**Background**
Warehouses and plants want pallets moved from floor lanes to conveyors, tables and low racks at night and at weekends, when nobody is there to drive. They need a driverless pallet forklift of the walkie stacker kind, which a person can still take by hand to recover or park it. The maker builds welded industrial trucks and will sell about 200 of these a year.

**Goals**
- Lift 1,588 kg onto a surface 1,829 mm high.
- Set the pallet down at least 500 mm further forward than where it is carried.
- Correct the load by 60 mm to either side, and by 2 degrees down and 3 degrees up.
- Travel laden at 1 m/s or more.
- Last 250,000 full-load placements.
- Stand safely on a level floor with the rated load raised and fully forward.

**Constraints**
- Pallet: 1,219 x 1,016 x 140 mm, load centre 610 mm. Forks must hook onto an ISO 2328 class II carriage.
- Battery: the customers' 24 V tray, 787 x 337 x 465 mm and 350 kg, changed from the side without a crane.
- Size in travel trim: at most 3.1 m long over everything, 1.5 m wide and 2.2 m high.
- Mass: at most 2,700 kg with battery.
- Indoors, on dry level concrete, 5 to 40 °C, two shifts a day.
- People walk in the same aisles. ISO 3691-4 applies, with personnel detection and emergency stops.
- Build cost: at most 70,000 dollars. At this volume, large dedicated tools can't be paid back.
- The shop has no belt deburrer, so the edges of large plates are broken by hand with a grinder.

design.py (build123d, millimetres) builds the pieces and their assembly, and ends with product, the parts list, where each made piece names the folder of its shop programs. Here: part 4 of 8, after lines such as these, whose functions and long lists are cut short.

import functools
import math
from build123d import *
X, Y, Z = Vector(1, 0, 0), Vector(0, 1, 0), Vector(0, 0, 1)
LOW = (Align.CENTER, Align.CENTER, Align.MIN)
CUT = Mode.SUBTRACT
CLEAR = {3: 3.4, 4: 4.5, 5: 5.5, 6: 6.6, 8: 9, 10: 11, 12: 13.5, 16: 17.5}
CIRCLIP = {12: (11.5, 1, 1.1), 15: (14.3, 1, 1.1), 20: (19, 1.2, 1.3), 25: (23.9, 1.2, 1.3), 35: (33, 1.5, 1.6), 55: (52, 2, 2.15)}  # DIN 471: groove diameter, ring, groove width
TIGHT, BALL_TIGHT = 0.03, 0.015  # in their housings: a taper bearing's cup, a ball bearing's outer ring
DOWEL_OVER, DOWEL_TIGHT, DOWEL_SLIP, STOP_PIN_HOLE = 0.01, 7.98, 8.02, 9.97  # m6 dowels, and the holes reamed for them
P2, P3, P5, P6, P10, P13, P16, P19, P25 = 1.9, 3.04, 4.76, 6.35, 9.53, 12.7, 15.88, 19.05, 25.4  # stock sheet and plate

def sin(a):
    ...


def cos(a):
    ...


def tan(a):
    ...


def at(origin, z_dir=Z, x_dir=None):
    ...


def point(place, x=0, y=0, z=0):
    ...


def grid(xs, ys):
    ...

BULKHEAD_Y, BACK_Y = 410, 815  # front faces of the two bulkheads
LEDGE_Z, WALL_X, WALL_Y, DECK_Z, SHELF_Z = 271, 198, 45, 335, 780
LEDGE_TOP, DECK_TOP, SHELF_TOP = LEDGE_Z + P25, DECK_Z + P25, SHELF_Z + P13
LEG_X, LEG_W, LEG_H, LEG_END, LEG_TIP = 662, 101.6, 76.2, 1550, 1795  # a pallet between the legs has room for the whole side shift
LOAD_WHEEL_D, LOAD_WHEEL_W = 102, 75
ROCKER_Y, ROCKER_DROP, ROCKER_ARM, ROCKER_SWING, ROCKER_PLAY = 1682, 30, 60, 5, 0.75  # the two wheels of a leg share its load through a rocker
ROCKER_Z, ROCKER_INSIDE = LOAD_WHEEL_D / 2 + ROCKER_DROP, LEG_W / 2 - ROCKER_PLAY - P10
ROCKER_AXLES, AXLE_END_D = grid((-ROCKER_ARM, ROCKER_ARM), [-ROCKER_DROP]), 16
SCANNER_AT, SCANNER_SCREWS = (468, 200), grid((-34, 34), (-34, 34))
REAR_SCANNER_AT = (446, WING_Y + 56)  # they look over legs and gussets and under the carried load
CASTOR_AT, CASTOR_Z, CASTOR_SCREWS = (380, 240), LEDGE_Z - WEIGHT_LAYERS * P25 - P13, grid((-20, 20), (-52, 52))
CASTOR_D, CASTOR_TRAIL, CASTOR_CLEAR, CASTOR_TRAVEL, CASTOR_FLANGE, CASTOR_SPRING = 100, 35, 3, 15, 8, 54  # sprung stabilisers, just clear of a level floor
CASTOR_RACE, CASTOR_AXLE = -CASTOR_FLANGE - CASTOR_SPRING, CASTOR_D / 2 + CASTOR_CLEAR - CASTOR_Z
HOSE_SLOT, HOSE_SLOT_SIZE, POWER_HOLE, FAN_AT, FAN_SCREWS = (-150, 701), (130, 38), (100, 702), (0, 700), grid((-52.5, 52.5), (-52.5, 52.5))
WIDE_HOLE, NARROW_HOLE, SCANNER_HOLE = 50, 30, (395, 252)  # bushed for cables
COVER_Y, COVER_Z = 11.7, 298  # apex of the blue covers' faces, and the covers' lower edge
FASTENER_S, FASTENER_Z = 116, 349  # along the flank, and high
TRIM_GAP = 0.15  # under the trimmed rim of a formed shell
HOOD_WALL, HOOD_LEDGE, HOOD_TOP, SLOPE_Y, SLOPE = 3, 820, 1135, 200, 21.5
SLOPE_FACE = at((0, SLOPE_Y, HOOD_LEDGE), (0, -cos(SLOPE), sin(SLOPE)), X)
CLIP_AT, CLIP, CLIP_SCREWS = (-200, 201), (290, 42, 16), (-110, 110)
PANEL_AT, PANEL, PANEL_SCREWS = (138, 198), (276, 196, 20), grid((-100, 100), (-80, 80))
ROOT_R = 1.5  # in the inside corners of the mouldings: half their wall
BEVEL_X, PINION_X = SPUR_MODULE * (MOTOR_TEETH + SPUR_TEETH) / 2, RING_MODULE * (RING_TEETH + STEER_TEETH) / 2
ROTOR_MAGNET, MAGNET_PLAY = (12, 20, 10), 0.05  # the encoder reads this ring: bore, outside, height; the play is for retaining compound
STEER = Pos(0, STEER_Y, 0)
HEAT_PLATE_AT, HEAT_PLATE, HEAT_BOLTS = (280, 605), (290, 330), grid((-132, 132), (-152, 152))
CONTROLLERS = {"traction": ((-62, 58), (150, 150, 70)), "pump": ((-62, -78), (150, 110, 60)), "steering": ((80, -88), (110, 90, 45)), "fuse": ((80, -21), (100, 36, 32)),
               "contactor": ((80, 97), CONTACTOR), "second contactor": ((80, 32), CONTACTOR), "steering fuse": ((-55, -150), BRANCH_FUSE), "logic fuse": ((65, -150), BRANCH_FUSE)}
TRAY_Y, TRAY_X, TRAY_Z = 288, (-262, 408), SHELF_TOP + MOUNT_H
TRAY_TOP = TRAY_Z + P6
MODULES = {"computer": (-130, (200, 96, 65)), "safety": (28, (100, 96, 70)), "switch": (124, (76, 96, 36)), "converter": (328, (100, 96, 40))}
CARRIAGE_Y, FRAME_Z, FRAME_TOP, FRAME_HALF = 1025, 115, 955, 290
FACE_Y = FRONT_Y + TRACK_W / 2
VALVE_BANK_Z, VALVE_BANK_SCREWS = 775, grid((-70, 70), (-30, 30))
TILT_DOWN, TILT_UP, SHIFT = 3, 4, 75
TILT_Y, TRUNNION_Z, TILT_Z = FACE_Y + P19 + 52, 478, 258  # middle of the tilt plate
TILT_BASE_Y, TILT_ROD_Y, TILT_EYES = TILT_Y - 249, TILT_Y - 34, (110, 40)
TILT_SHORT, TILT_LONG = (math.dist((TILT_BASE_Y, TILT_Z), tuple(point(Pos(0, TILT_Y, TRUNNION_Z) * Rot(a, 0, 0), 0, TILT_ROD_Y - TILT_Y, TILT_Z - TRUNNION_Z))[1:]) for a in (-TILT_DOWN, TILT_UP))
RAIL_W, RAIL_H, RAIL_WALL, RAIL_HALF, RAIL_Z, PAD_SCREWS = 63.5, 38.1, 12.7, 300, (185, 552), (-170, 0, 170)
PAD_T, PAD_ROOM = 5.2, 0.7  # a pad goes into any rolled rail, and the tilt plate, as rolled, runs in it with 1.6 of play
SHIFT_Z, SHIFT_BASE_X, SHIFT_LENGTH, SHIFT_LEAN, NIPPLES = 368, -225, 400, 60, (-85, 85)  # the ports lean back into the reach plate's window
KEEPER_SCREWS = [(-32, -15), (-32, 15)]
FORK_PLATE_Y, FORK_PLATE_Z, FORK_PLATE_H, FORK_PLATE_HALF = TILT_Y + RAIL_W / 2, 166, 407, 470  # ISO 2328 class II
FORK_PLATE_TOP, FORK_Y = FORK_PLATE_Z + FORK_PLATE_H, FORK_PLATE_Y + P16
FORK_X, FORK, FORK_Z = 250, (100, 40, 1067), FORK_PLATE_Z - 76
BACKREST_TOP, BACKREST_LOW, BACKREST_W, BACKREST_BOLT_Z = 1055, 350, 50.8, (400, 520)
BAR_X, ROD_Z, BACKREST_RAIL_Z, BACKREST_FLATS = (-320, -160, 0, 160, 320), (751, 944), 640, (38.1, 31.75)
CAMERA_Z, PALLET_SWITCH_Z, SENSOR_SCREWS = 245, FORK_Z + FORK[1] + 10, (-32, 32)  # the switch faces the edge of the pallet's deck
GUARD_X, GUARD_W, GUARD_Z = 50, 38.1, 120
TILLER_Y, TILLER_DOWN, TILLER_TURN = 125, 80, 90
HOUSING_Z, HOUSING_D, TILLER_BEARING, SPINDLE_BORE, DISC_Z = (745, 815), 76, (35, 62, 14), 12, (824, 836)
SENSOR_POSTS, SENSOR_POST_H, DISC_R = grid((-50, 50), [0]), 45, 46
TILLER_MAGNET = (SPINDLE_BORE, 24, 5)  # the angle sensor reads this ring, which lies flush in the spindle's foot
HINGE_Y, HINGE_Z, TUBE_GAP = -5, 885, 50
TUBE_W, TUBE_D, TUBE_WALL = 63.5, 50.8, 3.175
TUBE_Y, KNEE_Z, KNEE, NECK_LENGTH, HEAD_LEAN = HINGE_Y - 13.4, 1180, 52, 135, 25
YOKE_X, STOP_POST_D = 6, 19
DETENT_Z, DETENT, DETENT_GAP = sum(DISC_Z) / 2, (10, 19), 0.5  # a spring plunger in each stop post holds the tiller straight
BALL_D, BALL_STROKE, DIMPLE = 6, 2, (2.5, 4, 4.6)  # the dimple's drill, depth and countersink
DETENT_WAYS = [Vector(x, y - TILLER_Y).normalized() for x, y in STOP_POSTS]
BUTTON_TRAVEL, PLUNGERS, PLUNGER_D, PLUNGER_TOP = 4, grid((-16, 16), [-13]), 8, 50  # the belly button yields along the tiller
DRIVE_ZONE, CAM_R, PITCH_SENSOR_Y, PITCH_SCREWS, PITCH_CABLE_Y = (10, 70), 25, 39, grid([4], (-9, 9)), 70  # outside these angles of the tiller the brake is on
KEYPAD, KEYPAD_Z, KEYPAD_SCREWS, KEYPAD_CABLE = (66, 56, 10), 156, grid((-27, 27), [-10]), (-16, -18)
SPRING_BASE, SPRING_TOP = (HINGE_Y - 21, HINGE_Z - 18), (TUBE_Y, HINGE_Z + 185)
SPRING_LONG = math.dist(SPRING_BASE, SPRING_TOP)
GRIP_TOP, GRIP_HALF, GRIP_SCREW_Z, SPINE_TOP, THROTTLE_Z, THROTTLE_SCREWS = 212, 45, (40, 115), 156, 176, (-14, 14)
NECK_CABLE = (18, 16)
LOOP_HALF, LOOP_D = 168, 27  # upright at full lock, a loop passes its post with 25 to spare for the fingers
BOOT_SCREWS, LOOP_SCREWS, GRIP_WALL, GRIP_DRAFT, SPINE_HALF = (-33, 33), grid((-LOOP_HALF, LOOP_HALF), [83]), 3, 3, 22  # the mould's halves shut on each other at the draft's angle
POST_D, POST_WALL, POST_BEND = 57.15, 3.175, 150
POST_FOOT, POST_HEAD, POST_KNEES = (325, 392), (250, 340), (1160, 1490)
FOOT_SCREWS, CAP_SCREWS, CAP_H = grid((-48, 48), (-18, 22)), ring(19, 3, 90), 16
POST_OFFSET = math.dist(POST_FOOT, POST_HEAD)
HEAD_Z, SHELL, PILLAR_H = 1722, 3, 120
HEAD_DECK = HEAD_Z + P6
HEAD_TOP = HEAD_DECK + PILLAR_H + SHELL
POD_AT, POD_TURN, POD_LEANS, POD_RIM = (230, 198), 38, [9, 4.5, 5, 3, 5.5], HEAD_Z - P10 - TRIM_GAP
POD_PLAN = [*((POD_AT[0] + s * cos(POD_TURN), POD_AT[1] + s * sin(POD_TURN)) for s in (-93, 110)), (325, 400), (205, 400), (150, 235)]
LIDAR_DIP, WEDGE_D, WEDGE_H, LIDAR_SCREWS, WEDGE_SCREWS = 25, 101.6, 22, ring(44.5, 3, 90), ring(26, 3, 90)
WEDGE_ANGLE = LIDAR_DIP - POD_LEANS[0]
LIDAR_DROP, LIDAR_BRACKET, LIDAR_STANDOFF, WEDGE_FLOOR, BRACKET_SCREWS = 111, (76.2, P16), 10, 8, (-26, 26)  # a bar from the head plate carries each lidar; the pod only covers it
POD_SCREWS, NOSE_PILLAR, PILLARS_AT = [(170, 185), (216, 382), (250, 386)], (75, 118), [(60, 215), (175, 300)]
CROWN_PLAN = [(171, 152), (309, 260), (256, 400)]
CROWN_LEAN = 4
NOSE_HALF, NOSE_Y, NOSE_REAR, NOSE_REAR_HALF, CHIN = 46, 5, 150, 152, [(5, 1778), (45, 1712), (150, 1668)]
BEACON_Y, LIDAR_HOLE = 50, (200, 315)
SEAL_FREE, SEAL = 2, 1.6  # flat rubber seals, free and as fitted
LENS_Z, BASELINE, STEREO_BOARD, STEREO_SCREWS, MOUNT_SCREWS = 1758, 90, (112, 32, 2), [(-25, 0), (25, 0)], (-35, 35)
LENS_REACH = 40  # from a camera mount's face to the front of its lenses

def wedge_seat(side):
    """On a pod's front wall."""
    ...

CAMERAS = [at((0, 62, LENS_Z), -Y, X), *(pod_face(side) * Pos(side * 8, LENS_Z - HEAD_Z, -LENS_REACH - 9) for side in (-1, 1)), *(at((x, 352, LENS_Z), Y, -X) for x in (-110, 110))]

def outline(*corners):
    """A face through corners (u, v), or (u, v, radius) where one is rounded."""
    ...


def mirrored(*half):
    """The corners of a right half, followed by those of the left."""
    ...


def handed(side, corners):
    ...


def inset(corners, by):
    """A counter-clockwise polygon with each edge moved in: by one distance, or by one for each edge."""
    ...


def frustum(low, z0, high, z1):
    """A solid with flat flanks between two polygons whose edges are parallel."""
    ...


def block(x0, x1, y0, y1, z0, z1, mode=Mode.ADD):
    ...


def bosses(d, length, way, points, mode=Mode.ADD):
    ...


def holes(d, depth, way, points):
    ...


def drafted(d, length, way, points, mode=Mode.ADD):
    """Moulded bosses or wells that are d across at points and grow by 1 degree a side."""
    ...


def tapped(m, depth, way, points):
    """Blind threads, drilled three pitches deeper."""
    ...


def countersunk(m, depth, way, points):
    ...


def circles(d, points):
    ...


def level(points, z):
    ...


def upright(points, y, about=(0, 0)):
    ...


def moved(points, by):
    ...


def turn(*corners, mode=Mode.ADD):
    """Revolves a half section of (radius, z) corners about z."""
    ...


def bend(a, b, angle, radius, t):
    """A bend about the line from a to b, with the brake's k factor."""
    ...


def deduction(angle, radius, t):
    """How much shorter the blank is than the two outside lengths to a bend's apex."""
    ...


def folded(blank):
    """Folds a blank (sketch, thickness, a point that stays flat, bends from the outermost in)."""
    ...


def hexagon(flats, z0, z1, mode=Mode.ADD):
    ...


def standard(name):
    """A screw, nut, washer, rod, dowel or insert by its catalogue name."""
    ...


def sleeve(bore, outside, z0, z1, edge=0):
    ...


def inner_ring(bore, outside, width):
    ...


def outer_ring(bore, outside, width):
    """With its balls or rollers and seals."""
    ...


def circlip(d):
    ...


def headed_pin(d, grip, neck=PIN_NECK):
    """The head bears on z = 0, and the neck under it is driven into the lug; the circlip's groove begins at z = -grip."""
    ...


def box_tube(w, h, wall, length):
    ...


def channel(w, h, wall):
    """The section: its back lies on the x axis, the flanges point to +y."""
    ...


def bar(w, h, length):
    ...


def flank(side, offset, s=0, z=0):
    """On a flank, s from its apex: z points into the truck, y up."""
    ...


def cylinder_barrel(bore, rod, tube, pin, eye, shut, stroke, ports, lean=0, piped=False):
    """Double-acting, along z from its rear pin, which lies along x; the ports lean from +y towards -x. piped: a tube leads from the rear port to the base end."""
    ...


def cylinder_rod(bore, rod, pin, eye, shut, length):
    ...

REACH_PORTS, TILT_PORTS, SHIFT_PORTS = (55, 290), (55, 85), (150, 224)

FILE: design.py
def make_tilt_base_lug():
    reach = FACE_Y - TILT_BASE_Y
    with BuildPart() as plate:
        with BuildSketch(Plane.YZ):
            add(outline((-28, -28, 26), (reach - 72, -53), (reach, -53), (reach, 53), (reach - 72, 53), (-28, 28, 26)))
            Circle(12.5, mode=CUT)
        extrude(amount=P19 / 2, both=True)
    return plate.part


def make_trunnion_lug():
    with BuildPart() as plate:
        with BuildSketch(Plane.YZ):
            add(outline((-150, -75, 10), (-55, -75, 10), (-30, -30, 20), (30, -30, 29), (30, 30, 29), (-150, 30, 10)))
            Circle(15, mode=CUT)
            circles(6, KEEPER_SCREWS)
        extrude(amount=P25 / 2, both=True)
    return plate.part


def make_valve_bank():
    """Three directional valves with load-holding valves: reach, tilt and side shift. Its ports are in its ends and underside, clear of the closed arms."""
    with BuildPart() as bank:
        block(-85, 85, -50, 0, -40, 40)
        bosses(36, 110, Z, [(x, -27, -55) for x in (-44, 0, 44)])
        holes(8, 16, -Y, upright(VALVE_BANK_SCREWS, 0))
    return bank.part


# ======== tilt plate, fork plate, forks ========

def make_tilt_barrel():
    return cylinder_barrel(80, 40, 95, 25, TILT_EYES[0], TILT_SHORT, TILT_LONG - TILT_SHORT, TILT_PORTS)


def make_tilt_rod():
    return cylinder_rod(80, 40, 25, TILT_EYES[1], TILT_SHORT, TILT_ROD_Y - TILT_BASE_Y)


TILT_GRIPS = [eye + 1 + 2 * P19 + 0.3 for eye in TILT_EYES]


def make_tilt_base_pin():
    return headed_pin(25, TILT_GRIPS[0])


def make_tilt_rod_pin():
    return headed_pin(25, TILT_GRIPS[1])


def make_tilt_plate():
    low, high = RAIL_Z[0] + RAIL_WALL + PAD_T + 0.3, RAIL_Z[1] - RAIL_WALL - PAD_T
    with BuildPart() as plate:
        with BuildSketch(Plane.XZ):
            add(outline(*mirrored((325, low, 4), (325, 425, 8), (280, 425, 15), (280, TRUNNION_Z - 25), (230, TRUNNION_Z - 25), (230, TRUNNION_Z + 25), (280, TRUNNION_Z + 25), (280, high, 4))))
            with Locations((12, SHIFT_Z + 3)):
                RectangleRounded(530, 76, 30, mode=CUT)  # the shift cylinder lies here
        extrude(amount=P25 / 2, both=True)
    return plate.part


TRUNNION_X = FRAME_HALF - 0.4


def make_trunnion_boss():
    """The bush's seat is bored in line after welding."""
    with BuildPart() as boss:
        turn((17.5, 0), (24, 0), (25, -1), (25, 230 - TRUNNION_X), (15.5, 230 - TRUNNION_X), (15.5, -30), (17, -30), (17, -1))
    return boss.part


def make_trunnion_bush():
    return sleeve(30, 34, 0, 30, 0.3)


def make_trunnion_pin():
    """The keeper lies in its groove, on the lug's face at z = 0."""
    with BuildPart() as pin:
        turn((0, 11), (14, 11), (14.98, 10), (14.98, 5), (11, 5), (11, 0), (14.98, 0), (14.98, -57), (14, -58), (0, -58))
    return pin.part


def make_pin_keeper():
    with BuildPart() as plate:
        with BuildSketch(Plane.YZ):
            add(outline((-44, -26, 4), (-11.2, -26, 4), (-11.2, 26, 4), (-44, 26, 4)))
            circles(CLEAR[6], KEEPER_SCREWS)
        extrude(amount=P5 / 2, both=True)
    return plate.part


def make_tilt_rod_lug():
    front = TILT_Y - P25 / 2 - TILT_ROD_Y
    with BuildPart() as plate:
        with BuildSketch(Plane.YZ):
            add(outline((-26, -28, 25), (front, -28), (front, 28), (-26, 28, 25)))
            Circle(12.5, mode=CUT)
        extrude(amount=P19 / 2, both=True)
    return plate.part


def make_shift_lug():
    with BuildPart() as plate:
        with BuildSketch(Plane.XZ):
            add(outline((-56, -55, 8), (28, -55, 8), (28, 50, 8), (-56, 50, 8)))
            Circle(12.5, mode=CUT)
        extrude(amount=P25)
    return plate.part


def make_shift_barrel():
    return cylinder_barrel(50, 25, 60, 25, 25, SHIFT_LENGTH - SHIFT, 2 * SHIFT, SHIFT_PORTS, SHIFT_LEAN, True)


def make_shift_rod():
    return cylinder_rod(50, 25, 25, 25, SHIFT_LENGTH - SHIFT, SHIFT_LENGTH)


SHIFT_GRIPS = (P25 + P25 / 2 + 12.5 + 0.3, FORK_Y - TILT_Y + 12.5 + 0.3)


def make_shift_base_pin():
    return headed_pin(25, SHIFT_GRIPS[0])


def make_shift_rod_pin():
    return headed_pin(25, SHIFT_GRIPS[1])


def make_shift_boss():
    return sleeve(25, 48, 0, (RAIL_W - P25) / 2 - 0.3, 0.5)


def make_shift_rail():
    with BuildPart() as rail:
        extrude(Pos(0, 0, -RAIL_HALF) * channel(RAIL_W, RAIL_H, RAIL_WALL), amount=2 * RAIL_HALF)
        holes(6, RAIL_WALL, Y, [(0, 0, z) for z in PAD_SCREWS + NIPPLES])
    return rail.part


PAD_SECTION = (RAIL_W - 2 * RAIL_WALL - PAD_ROOM, RAIL_H - RAIL_WALL, PAD_T)


def make_wear_pad():
    with BuildPart() as pad:
        extrude(Pos(0, 0, -205) * channel(*PAD_SECTION), amount=410)
        holes(CLEAR[6], PAD_T, Y, [(0, 0, z) for z in PAD_SCREWS + NIPPLES])
        with Locations(*[at((0, PAD_T, z), -Y) for z in PAD_SCREWS]):
            Cone(7.5, CLEAR[6] / 2, 7.5 - CLEAR[6] / 2, align=LOW, mode=CUT)
    return pad.part


def make_grease_nipple():
    with BuildPart() as nipple:
        hexagon(7, 0, 3)
        turn((0, -5.5), (3, -5.5), (3, 3), (2.4, 4), (2.4, 6), (3.25, 7.5), (2.2, 10.5), (0, 10.5))
    return nipple.part


def make_fork_plate():
    """Its upper and lower edges are the 16 mm lips of ISO 2328 class II."""
    with BuildPart() as plate:
        with BuildSketch(Plane.XZ):
            add(outline(*mirrored((GUARD_X + 10, GUARD_Z, 4), (GUARD_X + 10, FORK_PLATE_Z, 10), (FORK_PLATE_HALF - 32, FORK_PLATE_Z, 10), (FORK_PLATE_HALF, BACKREST_LOW - 5, 40), (FORK_PLATE_HALF, FORK_PLATE_TOP, 6))))
            for side in (-1, 1):
                add(outline(*handed(side, [(310, 240, 15), (412, 240, 20), (438, 370, 40), (438, 448, 15), (310, 448, 15)])), mode=CUT)
            with Locations(*grid((-FORK_X - 70, -FORK_X, FORK_X, FORK_X + 70), [FORK_PLATE_TOP])):
                Rectangle(16, 26, mode=CUT)  # notches for the fork latches
            circles(25, [(SHIFT_BASE_X + SHIFT_LENGTH, SHIFT_Z)])
            circles(5, grid(SENSOR_SCREWS, (CAMERA_Z, PALLET_SWITCH_Z)))
        extrude(amount=-P16)
        for side in (-1, 1):
            tapped(8, 16, -X * side, [(side * FORK_PLATE_HALF, P16 / 2, z) for z in BACKREST_BOLT_Z])
    return plate.part


def make_sensor_guard():
    """A pair keeps the load off the sensors and their cables."""
    return bar(P10, GUARD_W, FORK_PLATE_TOP - GUARD_Z)


def make_fork():
    """ISO 2328 class 2A; the back of its shank lies on y = 0."""
    w, t, length = FORK
    top, lip = FORK_Z + t, -P16 - 0.4
    with BuildPart() as fork:
        with BuildSketch(Plane.YZ):
            add(outline((0, FORK_Z, 50), (t + 450, FORK_Z), (t + length, top - 12), (t + length, top), (t, top, 18), (t, FORK_PLATE_TOP + 15), (t - 15, FORK_PLATE_TOP + 32), (0, FORK_PLATE_TOP + 32)))
            add(outline((0, FORK_PLATE_TOP), (0, FORK_PLATE_TOP + 32), (-36, FORK_PLATE_TOP + 32, 10), (-36, FORK_PLATE_TOP - 14), (lip, FORK_PLATE_TOP - 14), (lip, FORK_PLATE_TOP)))
            add(outline((0, FORK_PLATE_Z - 1), (0, FORK_PLATE_Z - 25), (-36, FORK_PLATE_Z - 25, 10), (-36, FORK_PLATE_Z + 13), (lip, FORK_PLATE_Z + 13), (lip, FORK_PLATE_Z - 1)))
        extrude(amount=w / 2, both=True)
        chamfer(fork.edges().filter_by(Axis.Z).group_by(Axis.Y)[-1], 25)
        holes(15, 32, Z, [(0, -P16 / 2, FORK_PLATE_TOP)])
    return fork.part


def make_fork_latch():
    with BuildPart() as latch:
        turn((0, -12), (7.35, -12), (7.35, 32), (12, 32), (12, 46, 4), (0, 46))
    return latch.part

def backrest_hoop_blank():
    half, less = FORK_PLATE_HALF + P13, deduction(90, 22, P13)
    down = lambda z: half - less + BACKREST_TOP - z
    with BuildSketch(mode=Mode.PRIVATE) as flat:
        add(outline(*mirrored((down(BACKREST_LOW), -7, 5), (down(BACKREST_LOW), BACKREST_W - 7, 20))))
        circles(CLEAR[8], [(side * down(z), P16 / 2) for side in (-1, 1) for z in BACKREST_BOLT_Z])
    return flat.sketch, P13, (0, 20), [bend((x, -7), (x, BACKREST_W - 7), 90, 22, P13) for x in (less / 2 - half, half - less / 2)]


def make_backrest_hoop():
    return folded(backrest_hoop_blank())


def make_backrest_rail():
    return bar(BACKREST_FLATS[0], P10, 2 * FORK_PLATE_HALF)


def make_backrest_bar():
    with BuildPart() as flat:
        Box(P10, BACKREST_FLATS[1], BACKREST_TOP - P13 - BACKREST_RAIL_Z, align=LOW)
        holes(13, P10, X, [(-P10 / 2, 0, z - BACKREST_RAIL_Z) for z in ROD_Z])
    return flat.part


def make_backrest_rod():
    with BuildPart() as rod:
        Cylinder(P13 / 2, 2 * FORK_PLATE_HALF, align=LOW)
    return rod.part


def face_sensor(h, lenses):
    with BuildPart() as sensor:
        with BuildSketch():
            RectangleRounded(80, h, 5)
            circles(CLEAR[5], grid(SENSOR_SCREWS, [0]))
        extrude(amount=4)
        block(-25, 25, -h / 2, h / 2, 4, 32)
        holes(14, 2, -Z, level(grid(lenses, [0]), 32))
    return sensor.part


def make_pallet_camera():
    return face_sensor(50, (-12, 12))


def make_pallet_switch():
    return face_sensor(30, [0])


def make_pallet():
    """48 x 40 inch; the underside of its deck lies on z = 0."""
    with BuildPart() as pallet:
        for x in (-489, 0, 489):
            block(x - 19, x + 19, 0, 1219, -102, 0)
        for k in range(7):
            block(-508, 508, k * 181.5, k * 181.5 + 130, 0, 19)
        for y in (0, 544.5, 1089):
            block(-508, 508, y, y + 130, -121, -102)
    return pallet.part


# ======== tiller ========

def make_tiller_housing():
    """It is turned to size and then welded under the shelf, midway between its seats."""
    (low, high), (_, outside, width), r = HOUSING_Z, TILLER_BEARING, HOUSING_D / 2
    seat = (outside - BALL_TIGHT) / 2
    with BuildPart() as housing:
        turn((seat + 0.5, low), (r - 1, low), (r, low + 1), (r, high - 1), (r - 1, high), (seat + 0.5, high), (seat, high - 1), (seat, high - width), (27, high - width), (27, low + width), (seat, low + width), (seat, low + 1))
    return housing.part


def make_tiller_bearing_inner():
    return inner_ring(*TILLER_BEARING)


def make_tiller_bearing_outer():
    return outer_ring(*TILLER_BEARING)


def make_tiller_spacer():
    return sleeve(TILLER_BEARING[0] + 0.2, 41, 0, HOUSING_Z[1] - HOUSING_Z[0] - 2 * TILLER_BEARING[2], 0.3)


SENSOR_Z = SHELF_Z - SENSOR_POST_H
SPINDLE_END = SENSOR_Z + 1


def make_tiller_spindle():
    (low, high), (groove, _, width), r, bore, end = HOUSING_Z, CIRCLIP[TILLER_BEARING[0]], TILLER_BEARING[0] / 2 - 0.01, SPINDLE_BORE / 2, SPINDLE_END
    with BuildPart() as spindle:
        turn((bore, end), (r - 1, end), (r, end + 1), (r, low - width), (groove / 2, low - width), (groove / 2, low), (r, low), (r, high), (21, high), (21, DISC_Z[0]), (DISC_R, DISC_Z[0]), (DISC_R, DISC_Z[1]), (bore, DISC_Z[1]))
        holes(TILLER_MAGNET[1], TILLER_MAGNET[2], Z, [(0, 0, end)])
        holes(5, 12, Z, level(grid(BOOT_SCREWS, [0]), DISC_Z[0]))
        with Locations(*[at(way * DISC_R + Z * DETENT_Z, -way) for way in DETENT_WAYS]):
            Cylinder(DIMPLE[0] / 2, DIMPLE[1], align=LOW, mode=CUT)
            Cone(DIMPLE[2] / 2, DIMPLE[0] / 2, (DIMPLE[2] - DIMPLE[0]) / 2, align=LOW, mode=CUT)
    return spindle.part


def make_tiller_magnet():
    bore, outside, height = TILLER_MAGNET
    return sleeve(bore, outside - MAGNET_PLAY, 0, height, 0.5)


def stop_post_section():
    r, step, top = STOP_POST_D / 2, HOOD_LEDGE - HOOD_WALL - SHELF_TOP - 0.5, DISC_Z[1] + 8 - SHELF_TOP
    return [(0, -10), (r, -10), (r, 0), (12.25, 0), (12.25, step - 3), (r, step), (r, top - 1), (r - 1, top), (0, top)]


def make_stop_post():
    """Its spigot is welded into the shelf, whose top is z = 0."""
    with BuildPart() as post:
        turn(*stop_post_section())
        holes(DETENT[0], STOP_POST_D, -X, [(STOP_POST_D / 2, 0, DETENT_Z - SHELF_TOP)])
    return post.part


def make_detent_plunger():
    """Its nose lies on z = 0; the spring is inside."""
    r, length, bore = DETENT[0] / 2, DETENT[1], BALL_D / 2 + 0.03
    with BuildPart() as body:
        turn((bore - 0.2, 0), (r - 1, 0), (r, 1), (r, length), (0, length), (0, BALL_D), (bore, BALL_D), (bore, 0.7))
        hexagon(5, length - 4, length, CUT)
    return body.part


def make_detent_ball():
    with BuildPart() as ball:
        Sphere(BALL_D / 2)
    return ball.part


def make_sensor_post():
    return sleeve(CLEAR[4], 8, 0, SENSOR_POST_H)


def make_tiller_sensor():
    with BuildPart() as sensor:
        with BuildSketch():
            SlotOverall(2 * SENSOR_POSTS[1][0] + 14, 14)
            Circle(17)
            circles(CLEAR[4], SENSOR_POSTS)
        extrude(amount=-4)
        bosses(34, 14, -Z, [(0, 0, 0)])
        holes(SPINDLE_BORE, 14, -Z, [(0, 0, 0)])
    return sensor.part


def make_tiller_yoke():
    """About the hinge: its shoulder stops the arm upright, its chin when lowered."""
    lowered = lambda fore: (-TUBE_GAP * sin(TILLER_DOWN) - fore * cos(TILLER_DOWN), TUBE_GAP * cos(TILLER_DOWN) - fore * sin(TILLER_DOWN))
    rear, low = TILLER_Y - HINGE_Y + 30, DISC_Z[1] - HINGE_Z
    with BuildPart() as plate:
        with BuildSketch(Plane.YZ):
            add(outline((rear, low), (rear - 15, TUBE_GAP - 25, 20), (30, TUBE_GAP), (8, TUBE_GAP), (-34, 5, 25), (-42, -22), lowered(33), lowered(42), (-35, low, 15)))
            Circle(6, mode=CUT)
            circles(DOWEL_TIGHT, [(SPRING_BASE[0] - HINGE_Y, SPRING_BASE[1] - HINGE_Z)])
            circles(4, moved(PITCH_SCREWS, (PITCH_SENSOR_Y, 0)))
            circles(16, [(PITCH_CABLE_Y, 0)])
        extrude(amount=P16 / 2, both=True)
    return plate.part


def make_tiller_boot():
    low, top, slot = DISC_Z[0] - 1, 945, YOKE_X + P16 + 0.6
    with BuildPart() as boot:
        turn((72, low), (72, low + 23), (48, low + 75, 40), (44, top, 8), (0, top), (0, top - 3), (41, top - 3, 5), (45, low + 75, 37), (69, low + 23), (69, low))
        bosses(16, top - DISC_Z[1] - 2, Z, level(grid(BOOT_SCREWS, [0]), DISC_Z[1]))
        holes(CLEAR[5], 6, Z, level(grid(BOOT_SCREWS, [0]), DISC_Z[1]))
        holes(10.5, top, Z, level(grid(BOOT_SCREWS, [0]), DISC_Z[1] + 6))
        block(-slot, slot, -80, 0, low, top - 9, CUT)
    return boot.part


def make_tiller_lug():
    """Its lobe stands before the pitch sensor while the tiller is in the drive zone."""
    front, rear = TUBE_Y - HINGE_Y - TUBE_D / 2 + 5, TUBE_Y - HINGE_Y + TUBE_D / 2 - 1
    with BuildPart() as plate:
        with BuildSketch(Plane.YZ):
            add(outline((front, TUBE_GAP), (-16, -16, 14), (16, -16, 14), (16, 10), (rear, TUBE_GAP)))
            with BuildLine():
                lobe = CenterArc((0, 0), CAM_R, -DRIVE_ZONE[1], DRIVE_ZONE[1] - DRIVE_ZONE[0])
                Polyline(lobe @ 1, (0, 0), lobe @ 0)
            make_face()
            Circle(6, mode=CUT)
        extrude(amount=P10 / 2, both=True)
    return plate.part


def mitred(tube, z, bevel, keep):
    return tube.split(Plane((0, 0, z), z_dir=(0, -sin(bevel), cos(bevel))), keep)


def make_tiller_arm():
    length = KNEE_Z - HINGE_Z - TUBE_GAP
    with BuildPart() as arm:
        add(mitred(box_tube(TUBE_W, TUBE_D, TUBE_WALL, length + 30), length, KNEE / 2, Keep.BOTTOM))
        holes(DOWEL_TIGHT, TUBE_W, X, [(-TUBE_W / 2, 0, SPRING_TOP[1] - HINGE_Z - TUBE_GAP)])
    return arm.part


def make_tiller_neck():
    with BuildPart() as neck:
        tube = Pos(0, 0, -30) * box_tube(TUBE_W, TUBE_D, TUBE_WALL, NECK_LENGTH + 60)
        add(mitred(mitred(tube, 0, -KNEE / 2, Keep.TOP), NECK_LENGTH, HEAD_LEAN - KNEE, Keep.BOTTOM))
    return neck.part


def make_neck_cap():
    with BuildPart() as plate:
        with BuildSketch():
            RectangleRounded(TUBE_W, 57, 6)
            circles(12, [NECK_CABLE])
        extrude(amount=P6)
    return plate.part


def make_tiller_spine():
    with BuildPart() as plate:
        with BuildSketch(Plane.YZ):
            add(outline(*mirrored((SPINE_HALF, P6), (SPINE_HALF, SPINE_TOP))))
        extrude(amount=P13 / 2, both=True)
        for side in (-1, 1):
            tapped(6, 11, -Y * side, upright(grid([0], GRIP_SCREW_Z), side * SPINE_HALF))
        tapped(4, 12, -Z, level(grid([0], THROTTLE_SCREWS), SPINE_TOP))
    return plate.part


def make_pitch_sensor():
    """It lies on a yoke and looks along -x at the lug's lobe."""
    with BuildPart() as sensor:
        with BuildSketch():
            RectangleRounded(2 * (PITCH_SENSOR_Y - CAM_R - 1.5), 28, 3)
            circles(CLEAR[4], PITCH_SCREWS)
        extrude(amount=10)
    return sensor.part


HINGE_GRIP = TUBE_W + 0.3


def make_hinge_pin():
    return headed_pin(12, HINGE_GRIP, 0)


def make_hinge_circlip():
    return circlip(12)


def make_gas_spring_tube():
    """Along z from the rod's eye; the eyes' pins lie along x."""
    with BuildPart() as tube:
        turn((0, 62), (9, 62), (9, SPRING_LONG - 14), (0, SPRING_LONG - 14))
        bosses(16, 10, X, [(-5, 0, SPRING_LONG)])
        block(-5, 5, -5, 5, SPRING_LONG - 15, SPRING_LONG)
        holes(8.1, 10, X, [(-5, 0, SPRING_LONG)])
        turn((0, 62), (4.03, 62), (4.03, 90), (7.5, 90), (7.5, 150), (0, 150), mode=CUT)
    return tube.part


def make_gas_spring_rod():
    with BuildPart() as rod:
        turn((0, 6), (4, 6), (4, 92), (7.45, 92), (7.45, 102), (0, 102))
        bosses(16, 10, X, [(-5, 0, 0)])
        holes(8.1, 10, X, [(-5, 0, 0)])
    return rod.part


def make_spring_spacer():
    return sleeve(8.2, 12, 0, TUBE_W / 2 - TUBE_WALL - 5.3)


def grip_body(side, wall=0):
    """The outside or the room of one shell of the tiller head with its two loops; z runs up the neck, the front shell lies towards -y."""
    with BuildPart(mode=Mode.PRIVATE) as body:
        with BuildSketch(Plane.XZ):
            add(outline(*mirrored((GRIP_HALF - wall, -wall), (GRIP_HALF - wall, GRIP_TOP - wall))))
        extrude(amount=35 - wall, dir=Y * side, taper=GRIP_DRAFT)
        fillet(body.edges().filter_by(Axis.X).filter_by(lambda e: abs(e.center().Y) > 1).sort_by(Axis.Z)[-1], 24 - wall)
        fillet([e for e in body.edges() if abs(e.center().X) > 1 and abs(e.center().Y) > 1 and e.center().Z > 2], 9 - wall)
        for way in (-1, 1):
            with BuildLine(Plane.XZ) as path:
                FilletPolyline(*handed(way, [(30, 136), (LOOP_HALF, 116), (LOOP_HALF, 60), (112, 22), (30, 22)]), radius=34)
            with BuildSketch(Plane(path.line @ 0, x_dir=Y, z_dir=path.line % 0)):
                Circle(LOOP_D / 2 - wall)
            sweep(path=path.line)
        split(bisect_by=Plane((0, 0, 0), z_dir=Y * side))
        fillet([e for e in body.edges() if abs(e.center().X) < GRIP_HALF and math.isclose(abs(e.center().Y), LOOP_D / 2 - wall, abs_tol=0.5) and e.length > LOOP_D], ROOT_R + wall)  # the loops' roots
        drafted(13 + 1.6 * wall, 20, Y * side, upright(grid([0], GRIP_SCREW_Z), side * (SPINE_HALF + GRIP_WALL - wall)), CUT)
        if wall:
            fillet([e for w in body.faces().sort_by(Axis((0, 0, 0), Y * side))[-1].inner_wires() for e in w.edges()], ROOT_R)  # the wells' roots
        if side > 0:
            drafted(8.5 + 1.4 * wall, 20, Y, upright(LOOP_SCREWS, GRIP_WALL - wall), CUT)
    return body.part


def grip_shell(side):
    with BuildPart() as shell:
        add(grip_body(side))
        add(grip_body(side, GRIP_WALL), mode=CUT)
        holes(CLEAR[6], 35, Y * side, upright(grid([0], GRIP_SCREW_Z), 0))
        holes(13, 2 * GRIP_HALF, X, [(-GRIP_HALF, 0, THROTTLE_Z)])
        if side > 0:
            holes(CLEAR[4], 10, Y, upright(LOOP_SCREWS, 0))
            holes(CLEAR[3], 35, Y, upright(KEYPAD_SCREWS, 0, (0, KEYPAD_Z)))
            holes(8, 35, Y, upright([KEYPAD_CABLE], 0, (0, KEYPAD_Z)))
        else:
            drafted(9, 11, -Y, upright(LOOP_SCREWS, 0))
            holes(5, 10, -Y, upright(LOOP_SCREWS, 0))
            for x, y in PLUNGERS:
                block(x - PLUNGER_D / 2 - 0.5, x + PLUNGER_D / 2 + 0.5, y - PLUNGER_D / 2 - 0.5, 0, GRIP_TOP - 10, GRIP_TOP, CUT)
    return shell.part


def make_front_grip():
    return grip_shell(-1)


def make_rear_grip():
    return grip_shell(1)


def make_keypad():
    """Rockers for lift, reach, tilt and side shift, and the horn's key; it faces up when the tiller is lowered."""
    with BuildPart() as pad:
        with BuildSketch():
            RectangleRounded(*KEYPAD[:2], 6)
        extrude(amount=KEYPAD[2])
        with BuildSketch(Plane.XY.offset(KEYPAD[2])):
            with Locations((0, -8)), GridLocations(15.5, 1, 4, 1):
                RectangleRounded(13, 30, 3)
            with Locations((0, 18)):
                RectangleRounded(40, 12, 3)
        extrude(amount=3)
        holes(3, 7, Z, level([(x, -z) for x, z in KEYPAD_SCREWS], 0))
    return pad.part


def make_throttle_switch():
    """Self-centring throttle and reversing switch in one housing; its springs hold the two plungers out."""
    with BuildPart() as switch:
        block(-25, 25, -22, 22, -20, 20)
        holes(10.1, 50, X, [(-25, 0, 0)])
        holes(18, 10, X, [(-5, 0, 0)])
        holes(CLEAR[4], 40, Z, level(grid([0], THROTTLE_SCREWS), -20))
        holes(PLUNGER_D + 0.1, 25, -Z, level(PLUNGERS, 20))
        holes(11.2, 3 + BUTTON_TRAVEL, -Z, level(PLUNGERS, -5))
    return switch.part


def make_reversing_plunger():
    with BuildPart() as plunger:
        turn((0, -8), (5.5, -8), (5.5, -5), (PLUNGER_D / 2, -5), (PLUNGER_D / 2, PLUNGER_TOP), (0, PLUNGER_TOP))
    return plunger.part


SOCKET_DEPTH = 20
THROTTLE_END = GRIP_HALF + 1 + SOCKET_DEPTH


def make_throttle_shaft():
    with BuildPart() as shaft:
        bosses(10, 2 * GRIP_HALF + 2, X, [(-GRIP_HALF - 1, 0, 0)])
        bosses(17.8, 9.8, X, [(-4.9, 0, 0)])
        block(-THROTTLE_END, THROTTLE_END, -3.5, 3.5, -3.5, 3.5)
        for side in (-1, 1):
            holes(4, 10, -X * side, [(side * THROTTLE_END, 0, 0)])
    return shaft.part


def make_butterfly():
    """A thumb wing; its square socket is on the axis, z."""
    with BuildPart() as wing:
        with BuildSketch():
            add(outline((0, -26, 20), (44, -8, 6), (18, 12, 25), (0, 27, 16), (-18, 12, 25), (-44, -8, 6)))
        extrude(amount=40, taper=4)
        block(-3.6, 3.6, -3.6, 3.6, 0, SOCKET_DEPTH, CUT)
        holes(CLEAR[4], 40, Z, [(0, 0, 0)])
        holes(8, 40, Z, [(0, 0, SOCKET_DEPTH + 4)])
    return wing.part


def make_belly_button():
    """It caps the end of the head, and lands on the shells at the end of its travel."""
    under = GRIP_TOP + BUTTON_TRAVEL
    with BuildPart() as pad:
        with BuildSketch(Plane.YZ):
            add(outline((-39, 146), (-52, 146, 4), (-54, 228, 30), (8, 232, 5), (8, under), (-39, under, 26)))
        extrude(amount=36, both=True)
        chamfer(pad.edges().group_by(Axis.X)[0] + pad.edges().group_by(Axis.X)[-1], 2)
        holes(PLUNGER_D + 0.2, 15, -Z, level(PLUNGERS, THROTTLE_Z + PLUNGER_TOP))
    return pad.part


# ======== posts and sensor head ========

POST_Z = SHELF_TOP + P13
POST_TOP = HEAD_Z - CAP_H


def make_post():
    """It steps over towards +x."""
    with BuildPart() as post:
        with BuildLine(Plane.XZ) as path:
            FilletPolyline((0, 0), (0, POST_KNEES[0] - POST_Z), (POST_OFFSET, POST_KNEES[1] - POST_Z), (POST_OFFSET, POST_TOP - POST_Z), radius=POST_BEND)
        with BuildSketch():
            Circle(POST_D / 2)
            Circle(POST_D / 2 - POST_WALL, mode=CUT)
        sweep(path=path.line)
    return post.part


def make_post_foot():
    with BuildPart() as plate:
        with BuildSketch():
            add(outline(*mirrored((64, -31, 8), (64, 40, 8))))
            Circle(NARROW_HOLE / 2, mode=CUT)
            circles(CLEAR[10], FOOT_SCREWS)
        extrude(amount=P13)
    return plate.part


def make_post_cap():
    inside = POST_D / 2 - POST_WALL - 0.2
    with BuildPart() as cap:
        turn((11, -6), (inside - 1, -6), (inside, -5), (inside, 0), (28.3, 0), (28.3, CAP_H), (11, CAP_H))
        holes(6, CAP_H + 6, -Z, level(CAP_SCREWS, CAP_H))
    return cap.part


def mount_screws():
    return [point(c, x, HEAD_DECK - LENS_Z + P6, -32) for c in CAMERAS for x in MOUNT_SCREWS]


BRACKET_MID = -LIDAR_STANDOFF - LIDAR_BRACKET[1] / 2
BRACKET_TOP = Pos(0, LIDAR_DROP + BRACKET_MID * tan(POD_LEANS[0]), BRACKET_MID) * Rot(-90 - POD_LEANS[0], 0, 0)  # seen from a wedge's seat; z is up


def bracket_screws():
    return [tuple(point(wedge_seat(side) * BRACKET_TOP, x))[:2] for side in (-1, 1) for x in BRACKET_SCREWS]


def make_head_plate():
    with BuildPart() as plate:
        with BuildSketch():
            add(outline(*mirrored((66, 60, 6), (128, 146), (128, CROWN_PLAN[0][1]), *((*c, 8) for c in CROWN_PLAN))))
            circles(5, [(p.X, p.Y) for p in mount_screws()] + mirrored(*PILLARS_AT, NOSE_PILLAR))
            circles(CLEAR[5], mirrored(*POD_SCREWS) + bracket_screws())
            circles(CLEAR[6], mirrored(*moved(CAP_SCREWS, POST_HEAD)))
            circles(22, mirrored(POST_HEAD, LIDAR_HOLE))
        extrude(amount=P6)
    return plate.part


def pod_plan(z, wall=0):
    return inset(POD_PLAN, [wall / cos(a) + (HEAD_Z - z) * tan(a) for a in POD_LEANS])


@functools.cache
def pod_body(side, wall=0):
    """The outside of a faceted pod, or its room; the room is also the forming tool."""
    with BuildPart(mode=Mode.PRIVATE) as body:
        add(frustum(pod_plan(1490, wall), 1490, pod_plan(POD_RIM, wall), POD_RIM))
        split(bisect_by=Plane((*POD_AT, 1552), z_dir=(0, sin(18), cos(18))).offset(wall))
        fillet([e for e in body.edges() if e.center().Z < POD_RIM - 1], 7 - wall)
        if side < 0:
            mirror(about=Plane.YZ, mode=Mode.REPLACE)
    return body.part


def head_pod(side):
    """It hangs from its lid round the post; the lidar's spacers pass through its wall."""
    seat = wedge_seat(side)
    with BuildPart() as pod:
        add(pod_body(side))
        add(pod_body(side, SHELL), mode=CUT)
        holes(12, 5, -Plane(seat).z_dir, [point(seat, x, y, 1) for x, y in WEDGE_SCREWS])
        holes(25, 5, -Plane(seat).z_dir, [point(seat, z=1)])
        holes(60, 70, Z, level(handed(side, [POST_HEAD]), 1490))
    return pod.part


def make_left_pod():
    return head_pod(-1)


def make_right_pod():
    return head_pod(1)


def make_pod_lid():
    with BuildPart() as lid:
        with BuildSketch():
            add(outline(*((*c, 7) for c in pod_plan(POD_RIM))))
            circles(60, [POST_HEAD])
            with Locations(Pos(*tuple(point(wedge_seat(1) * BRACKET_TOP, y=0.7))[:2]) * Rot(0, 0, POD_TURN)):
                RectangleRounded(LIDAR_BRACKET[0] + 4, LIDAR_BRACKET[1] + 4, 2, mode=CUT)
            circles(22, [LIDAR_HOLE])
            circles(6, POD_SCREWS)
        extrude(amount=P10 / 2, both=True)
    return lid.part


BRACKET_FOOT = -32


def make_lidar_bracket():
    """About a wedge's seat; its top is sawn to lie against the head plate."""
    with BuildPart() as bracket:
        block(-LIDAR_BRACKET[0] / 2, LIDAR_BRACKET[0] / 2, BRACKET_FOOT, LIDAR_DROP + 10, -LIDAR_STANDOFF - LIDAR_BRACKET[1], -LIDAR_STANDOFF)
        split(bisect_by=Plane(BRACKET_TOP), keep=Keep.BOTTOM)
        holes(22, LIDAR_BRACKET[1], -Z, [(0, 0, -LIDAR_STANDOFF)])
        holes(5, LIDAR_BRACKET[1], -Z, level(WEDGE_SCREWS, -LIDAR_STANDOFF))
        tapped(5, 12, -Plane(BRACKET_TOP).z_dir, [point(BRACKET_TOP, x) for x in BRACKET_SCREWS])
    return bracket.part


def make_lidar_spacer():
    return sleeve(5.3, 10, 0, LIDAR_STANDOFF)


def make_lidar_wedge():
    """It tips the lidar, which sits on z = 0, towards the floor."""
    back = Pos(0, 0, -WEDGE_H) * Rot(-WEDGE_ANGLE, 0, 0)
    with BuildPart() as wedge:
        bosses(WEDGE_D, 2 * WEDGE_H, -Z, [(0, 0, 0)])
        split(bisect_by=Plane(back))
        holes(22, 2 * WEDGE_H, -Z, [(0, 0, 0)])
        tapped(4, 9, -Z, level(LIDAR_SCREWS, 0))
        heads = [point(back, x, y, WEDGE_FLOOR) for x, y in WEDGE_SCREWS]
        holes(11.3, 2 * WEDGE_H, Plane(back).z_dir, heads)
        countersunk(5, WEDGE_FLOOR, -Plane(back).z_dir, heads)
    return wedge.part


def make_lidar():
    with BuildPart() as lidar:
        turn((0, 0), (50, 0), (50, 32, 6), (39, 42), (0, 42))
        holes(CLEAR[4], 42, Z, level(LIDAR_SCREWS, 0))
        holes(7.5, 20, Z, level(LIDAR_SCREWS, 22))
    return lidar.part


def make_lidar_dome():
    with BuildPart() as dome:
        turn((0, 42), (38, 42), (38, 94, 37), (0, 94))
    return dome.part


NOSE_SWEEP = math.degrees(math.atan2(NOSE_REAR - NOSE_Y, NOSE_REAR_HALF - NOSE_HALF))
NOSE = at((0, NOSE_REAR, HEAD_DECK), (0, -cos(CROWN_LEAN), sin(CROWN_LEAN)), X)  # on the nose's rim, which leans like the crown
# Holes of the nose (diameter, mouth, way in): the beacon, the screws and, the lenses.
NOSE_HOLES = [(16.5, (0, BEACON_Y, HEAD_TOP), -Z), *((CLEAR[5], p, -Z) for p in level(mirrored(NOSE_PILLAR), HEAD_TOP)), *((14, (x, 10, LENS_Z), Y) for x in (-BASELINE / 2, BASELINE / 2))]


@functools.cache
def nose_body(wall=0, rim=0):
    """The outside of the prow, or its room, standing on its rim; the room is also the forming tool."""
    onward = lambda a, b: tuple(2 * q - p for p, q in zip(a, b))
    plan = inset(mirrored((NOSE_HALF, NOSE_Y), onward((NOSE_HALF, NOSE_Y), (NOSE_REAR_HALF, NOSE_REAR))), wall)
    side = inset([*CHIN[:2], onward(*CHIN[1:]), (onward(*CHIN[1:])[0], HEAD_TOP), (NOSE_Y, HEAD_TOP)], wall)
    with BuildPart(mode=Mode.PRIVATE) as body:
        extrude(NOSE.inverse() * Pos(0, 0, 1600) * outline(*plan), amount=300)
        extrude(NOSE.inverse() * (Plane.YZ * outline(*side)), amount=300, both=True, mode=Mode.INTERSECT)
        split(bisect_by=Plane.XY.offset(rim))
        fillet([e for e in body.edges() if e.center().Z > 1], 6 - wall)
    return body.part


def make_head_nose():
    with BuildPart() as nose:
        add(nose_body())
        add(nose_body(SHELL), mode=CUT)
        for d, mouth, way in NOSE_HOLES:
            holes(d, 18, Plane(NOSE.inverse() * at(mouth, way)).z_dir, [point(NOSE.inverse(), *mouth)])
    return nose.part


def make_nose_cheek():
    """x runs back along the side of the nose."""
    along = lambda y: (y - NOSE_Y) / sin(NOSE_SWEEP)
    rim = lambda z: along(NOSE_REAR + (z - HEAD_DECK) * tan(CROWN_LEAN))
    corners = inset([*((along(y), z) for y, z in CHIN[:2]), (rim(CHIN[2][1]), CHIN[2][1] + 2), (rim(HEAD_TOP), HEAD_TOP), (0, HEAD_TOP)], [6, 6, 2, 6, 5])
    with BuildPart() as panel:
        with BuildSketch():
            add(outline(*((*c, 2) for c in corners)))
        extrude(amount=1, both=True)
    return panel.part


@functools.cache
def crown_body(wall=0):
    """The top shell's outside, or its room; the room is also the forming tool."""
    leans, high = [6.5, 10, CROWN_LEAN, 10, 6.5, CROWN_LEAN], HEAD_TOP - HEAD_DECK - wall
    plan = inset(mirrored(*CROWN_PLAN), [wall / cos(a) for a in leans])
    with BuildPart(mode=Mode.PRIVATE) as body:
        add(frustum(plan, 0, inset(plan, [high * tan(a) for a in leans]), high))
        fillet([e for e in body.edges() if e.center().Z > 1], 8 - wall)
    return body.part


def make_head_crown():
    with BuildPart() as crown:
        add(crown_body())
        add(crown_body(SHELL), mode=CUT)
        split(bisect_by=Plane.XY.offset(TRIM_GAP))
        holes(CLEAR[5], 5, -Z, level(mirrored(*PILLARS_AT), HEAD_TOP - HEAD_DECK + 1))
        for c in CAMERAS[1:]:
            holes(16, 20, Plane(c).z_dir, [point(c, x, 0, LENS_REACH - 6) - Z * HEAD_DECK for x in (-BASELINE / 2, BASELINE / 2)])
        holes(25, 20, Y, [(0, CROWN_PLAN[0][1] - 1, 50)])  # cables from the nose
    return crown.part


def make_crown_pillar():
    with BuildPart() as pillar:
        hexagon(8, 0, PILLAR_H)
        bosses(5, 6, -Z, [(0, 0, 0)])
        holes(5, 12, -Z, [(0, 0, PILLAR_H)])
    return pillar.part


MOUNT_SECTION = moved([(0, 0), (50.8, 0), (50.8, -P6), (P6, -P6), (P6, -50.8), (0, -50.8)], (HEAD_DECK - LENS_Z, 0))


def make_camera_mount():
    """An angle along x; its upright's face lies on z = 0, its foot goes back."""
    low = HEAD_DECK - LENS_Z
    with BuildPart() as mount:
        with BuildSketch(Plane.YZ):
            add(outline(*MOUNT_SECTION))
        extrude(amount=50, both=True)
        holes(3, P6, -Z, level(STEREO_SCREWS, 0))
        holes(CLEAR[5], P6, Y, [(x, low, -32) for x in MOUNT_SCREWS])
    return mount.part


def make_stereo_board():
    with BuildPart() as board:
        with BuildSketch():
            Rectangle(*STEREO_BOARD[:2])
            circles(3.2, STEREO_SCREWS)
        extrude(amount=STEREO_BOARD[2])
    return board.part


def make_lens():
    """An M12 lens in its holder, which stands over an imager."""
    with BuildPart() as lens:
        Box(17, 17, 8, align=LOW)
        bosses(12, LENS_REACH - 5 - STEREO_BOARD[2], Z, [(0, 0, 0)])
        Box(14, 14, 5, align=LOW, mode=CUT)
    return lens.part


def make_beacon_gasket():
    return sleeve(16.5, 64, 0, SEAL_FREE)


def make_sealing_washer():
    return sleeve(5.2, 12, 0, SEAL_FREE)


def make_grommet():
    with BuildPart() as grommet:
        turn((4, -7), (5.5, -7), (6.2, -5), (6.2, 0), (8, 0), (8, 1.5), (4, 1.5))
    return grommet.part


def make_beacon_nut():
    return sleeve(16, 23, 0, 4)


def make_beacon():
    with BuildPart() as beacon:
        turn((0, -14), (8, -14), (8, 0), (33, 0), (33, 14), (31, 14), (29, 70, 10), (0, 70))
    return beacon.part


# ======== assembly ========

SIDES = (-1, 1)
PLACED, STOCK = {}, {}


def place(make, *places, name=None):
    """Copies of a piece, named after its function."""
    part = make()
    PLACED[name or make.__name__[5:].replace("_", " ").capitalize()] = copies = [(p, p * part) for p in places or [Pos()]]
    return [copy for _, copy in copies]


def stock(name, size, *places):
    STOCK[name] = {"bought": size}
    return place(lambda: standard(size), *places, name=name)


def pair(x, y=0, z=0):
    return [Pos(s * x, y, z) for s in SIDES]


def outward(x, y=0, z=0, frame=Pos()):
    """A left and a right place whose z looks away from the middle."""
    return [frame * at((s * x, y, z), X * s, Y) for s in SIDES]


def on(frame, points, z=0, flip=False):
    return [frame * Pos(x, y, z) * Rot(180 * flip, 0, 0) for x, y in points]


def lifted(places, z, flip=False):
    return [q for p in places for q in on(p, [(0, 0)], z, flip)]


def facing(places, points, z=0, flip=False):
    return [q for p in places for q in on(p, points, z, flip)]


def aimed(x, start, end):
    """A cylinder's place, from its base pin (y, z) towards its rod pin."""
    return at((x, *start), (0, end[0] - start[0], end[1] - start[1]), X)


FLOOR, FRONT, ORIGIN = Pos(), at((0, 0, 0), Y, -X), [(0, 0)]
ROCKERS, ROCKER_HEADS = pair(LEG_X, ROCKER_Y, ROCKER_Z), outward(LEG_X + LEG_W / 2 + P16, ROCKER_Y, ROCKER_Z)
LOAD_AXLES = [r * at((0, y, z), X, Y) for r in ROCKERS for y, z in ROCKER_AXLES]
LOAD_BEARINGS = [a * Rot(flip, 0, 0) * Pos(0, 0, LOAD_WHEEL_W / 2 - 14) for a in LOAD_AXLES for flip in (0, 180)]
CASTORS = pair(*CASTOR_AT, CASTOR_Z)
CASTOR_FORKS = [c * Rot(0, 0, -113) for c in CASTORS]
CASTOR_AXLES = [f * at((-CASTOR_TRAIL, 0, CASTOR_AXLE), Y) for f in CASTOR_FORKS]
SCANNERS = [*pair(*SCANNER_AT, LEDGE_Z), *pair(*REAR_SCANNER_AT, LEDGE_TOP)]
COVER_LUGS = [flank(s, COVER_Y, FASTENER_S, FASTENER_Z) for s in SIDES]
PANEL_FACE, CLIP_FACE = SLOPE_FACE * Pos(*PANEL_AT), SLOPE_FACE * Pos(*CLIP_AT)

BEVEL, STEER_GEAR = STEER * Pos(BEVEL_X, 0, 0), STEER * Pos(PINION_X, 0, 0)
HEAT_FACE, FAN_FACE = (at((x, BULKHEAD_Y, z), -Y, X) for x, z in (HEAT_PLATE_AT, FAN_AT))
CONTROLLER_AT = {key: HEAT_FACE * Pos(*centre, P10) * Rot(0, 0, 180 * (key == "second contactor")) for key, (centre, _) in CONTROLLERS.items()}
MODULE_AT = {key: Pos(x, TRAY_Y, TRAY_TOP) * Rot(0, 0, 180) for key, (x, _) in MODULES.items()}
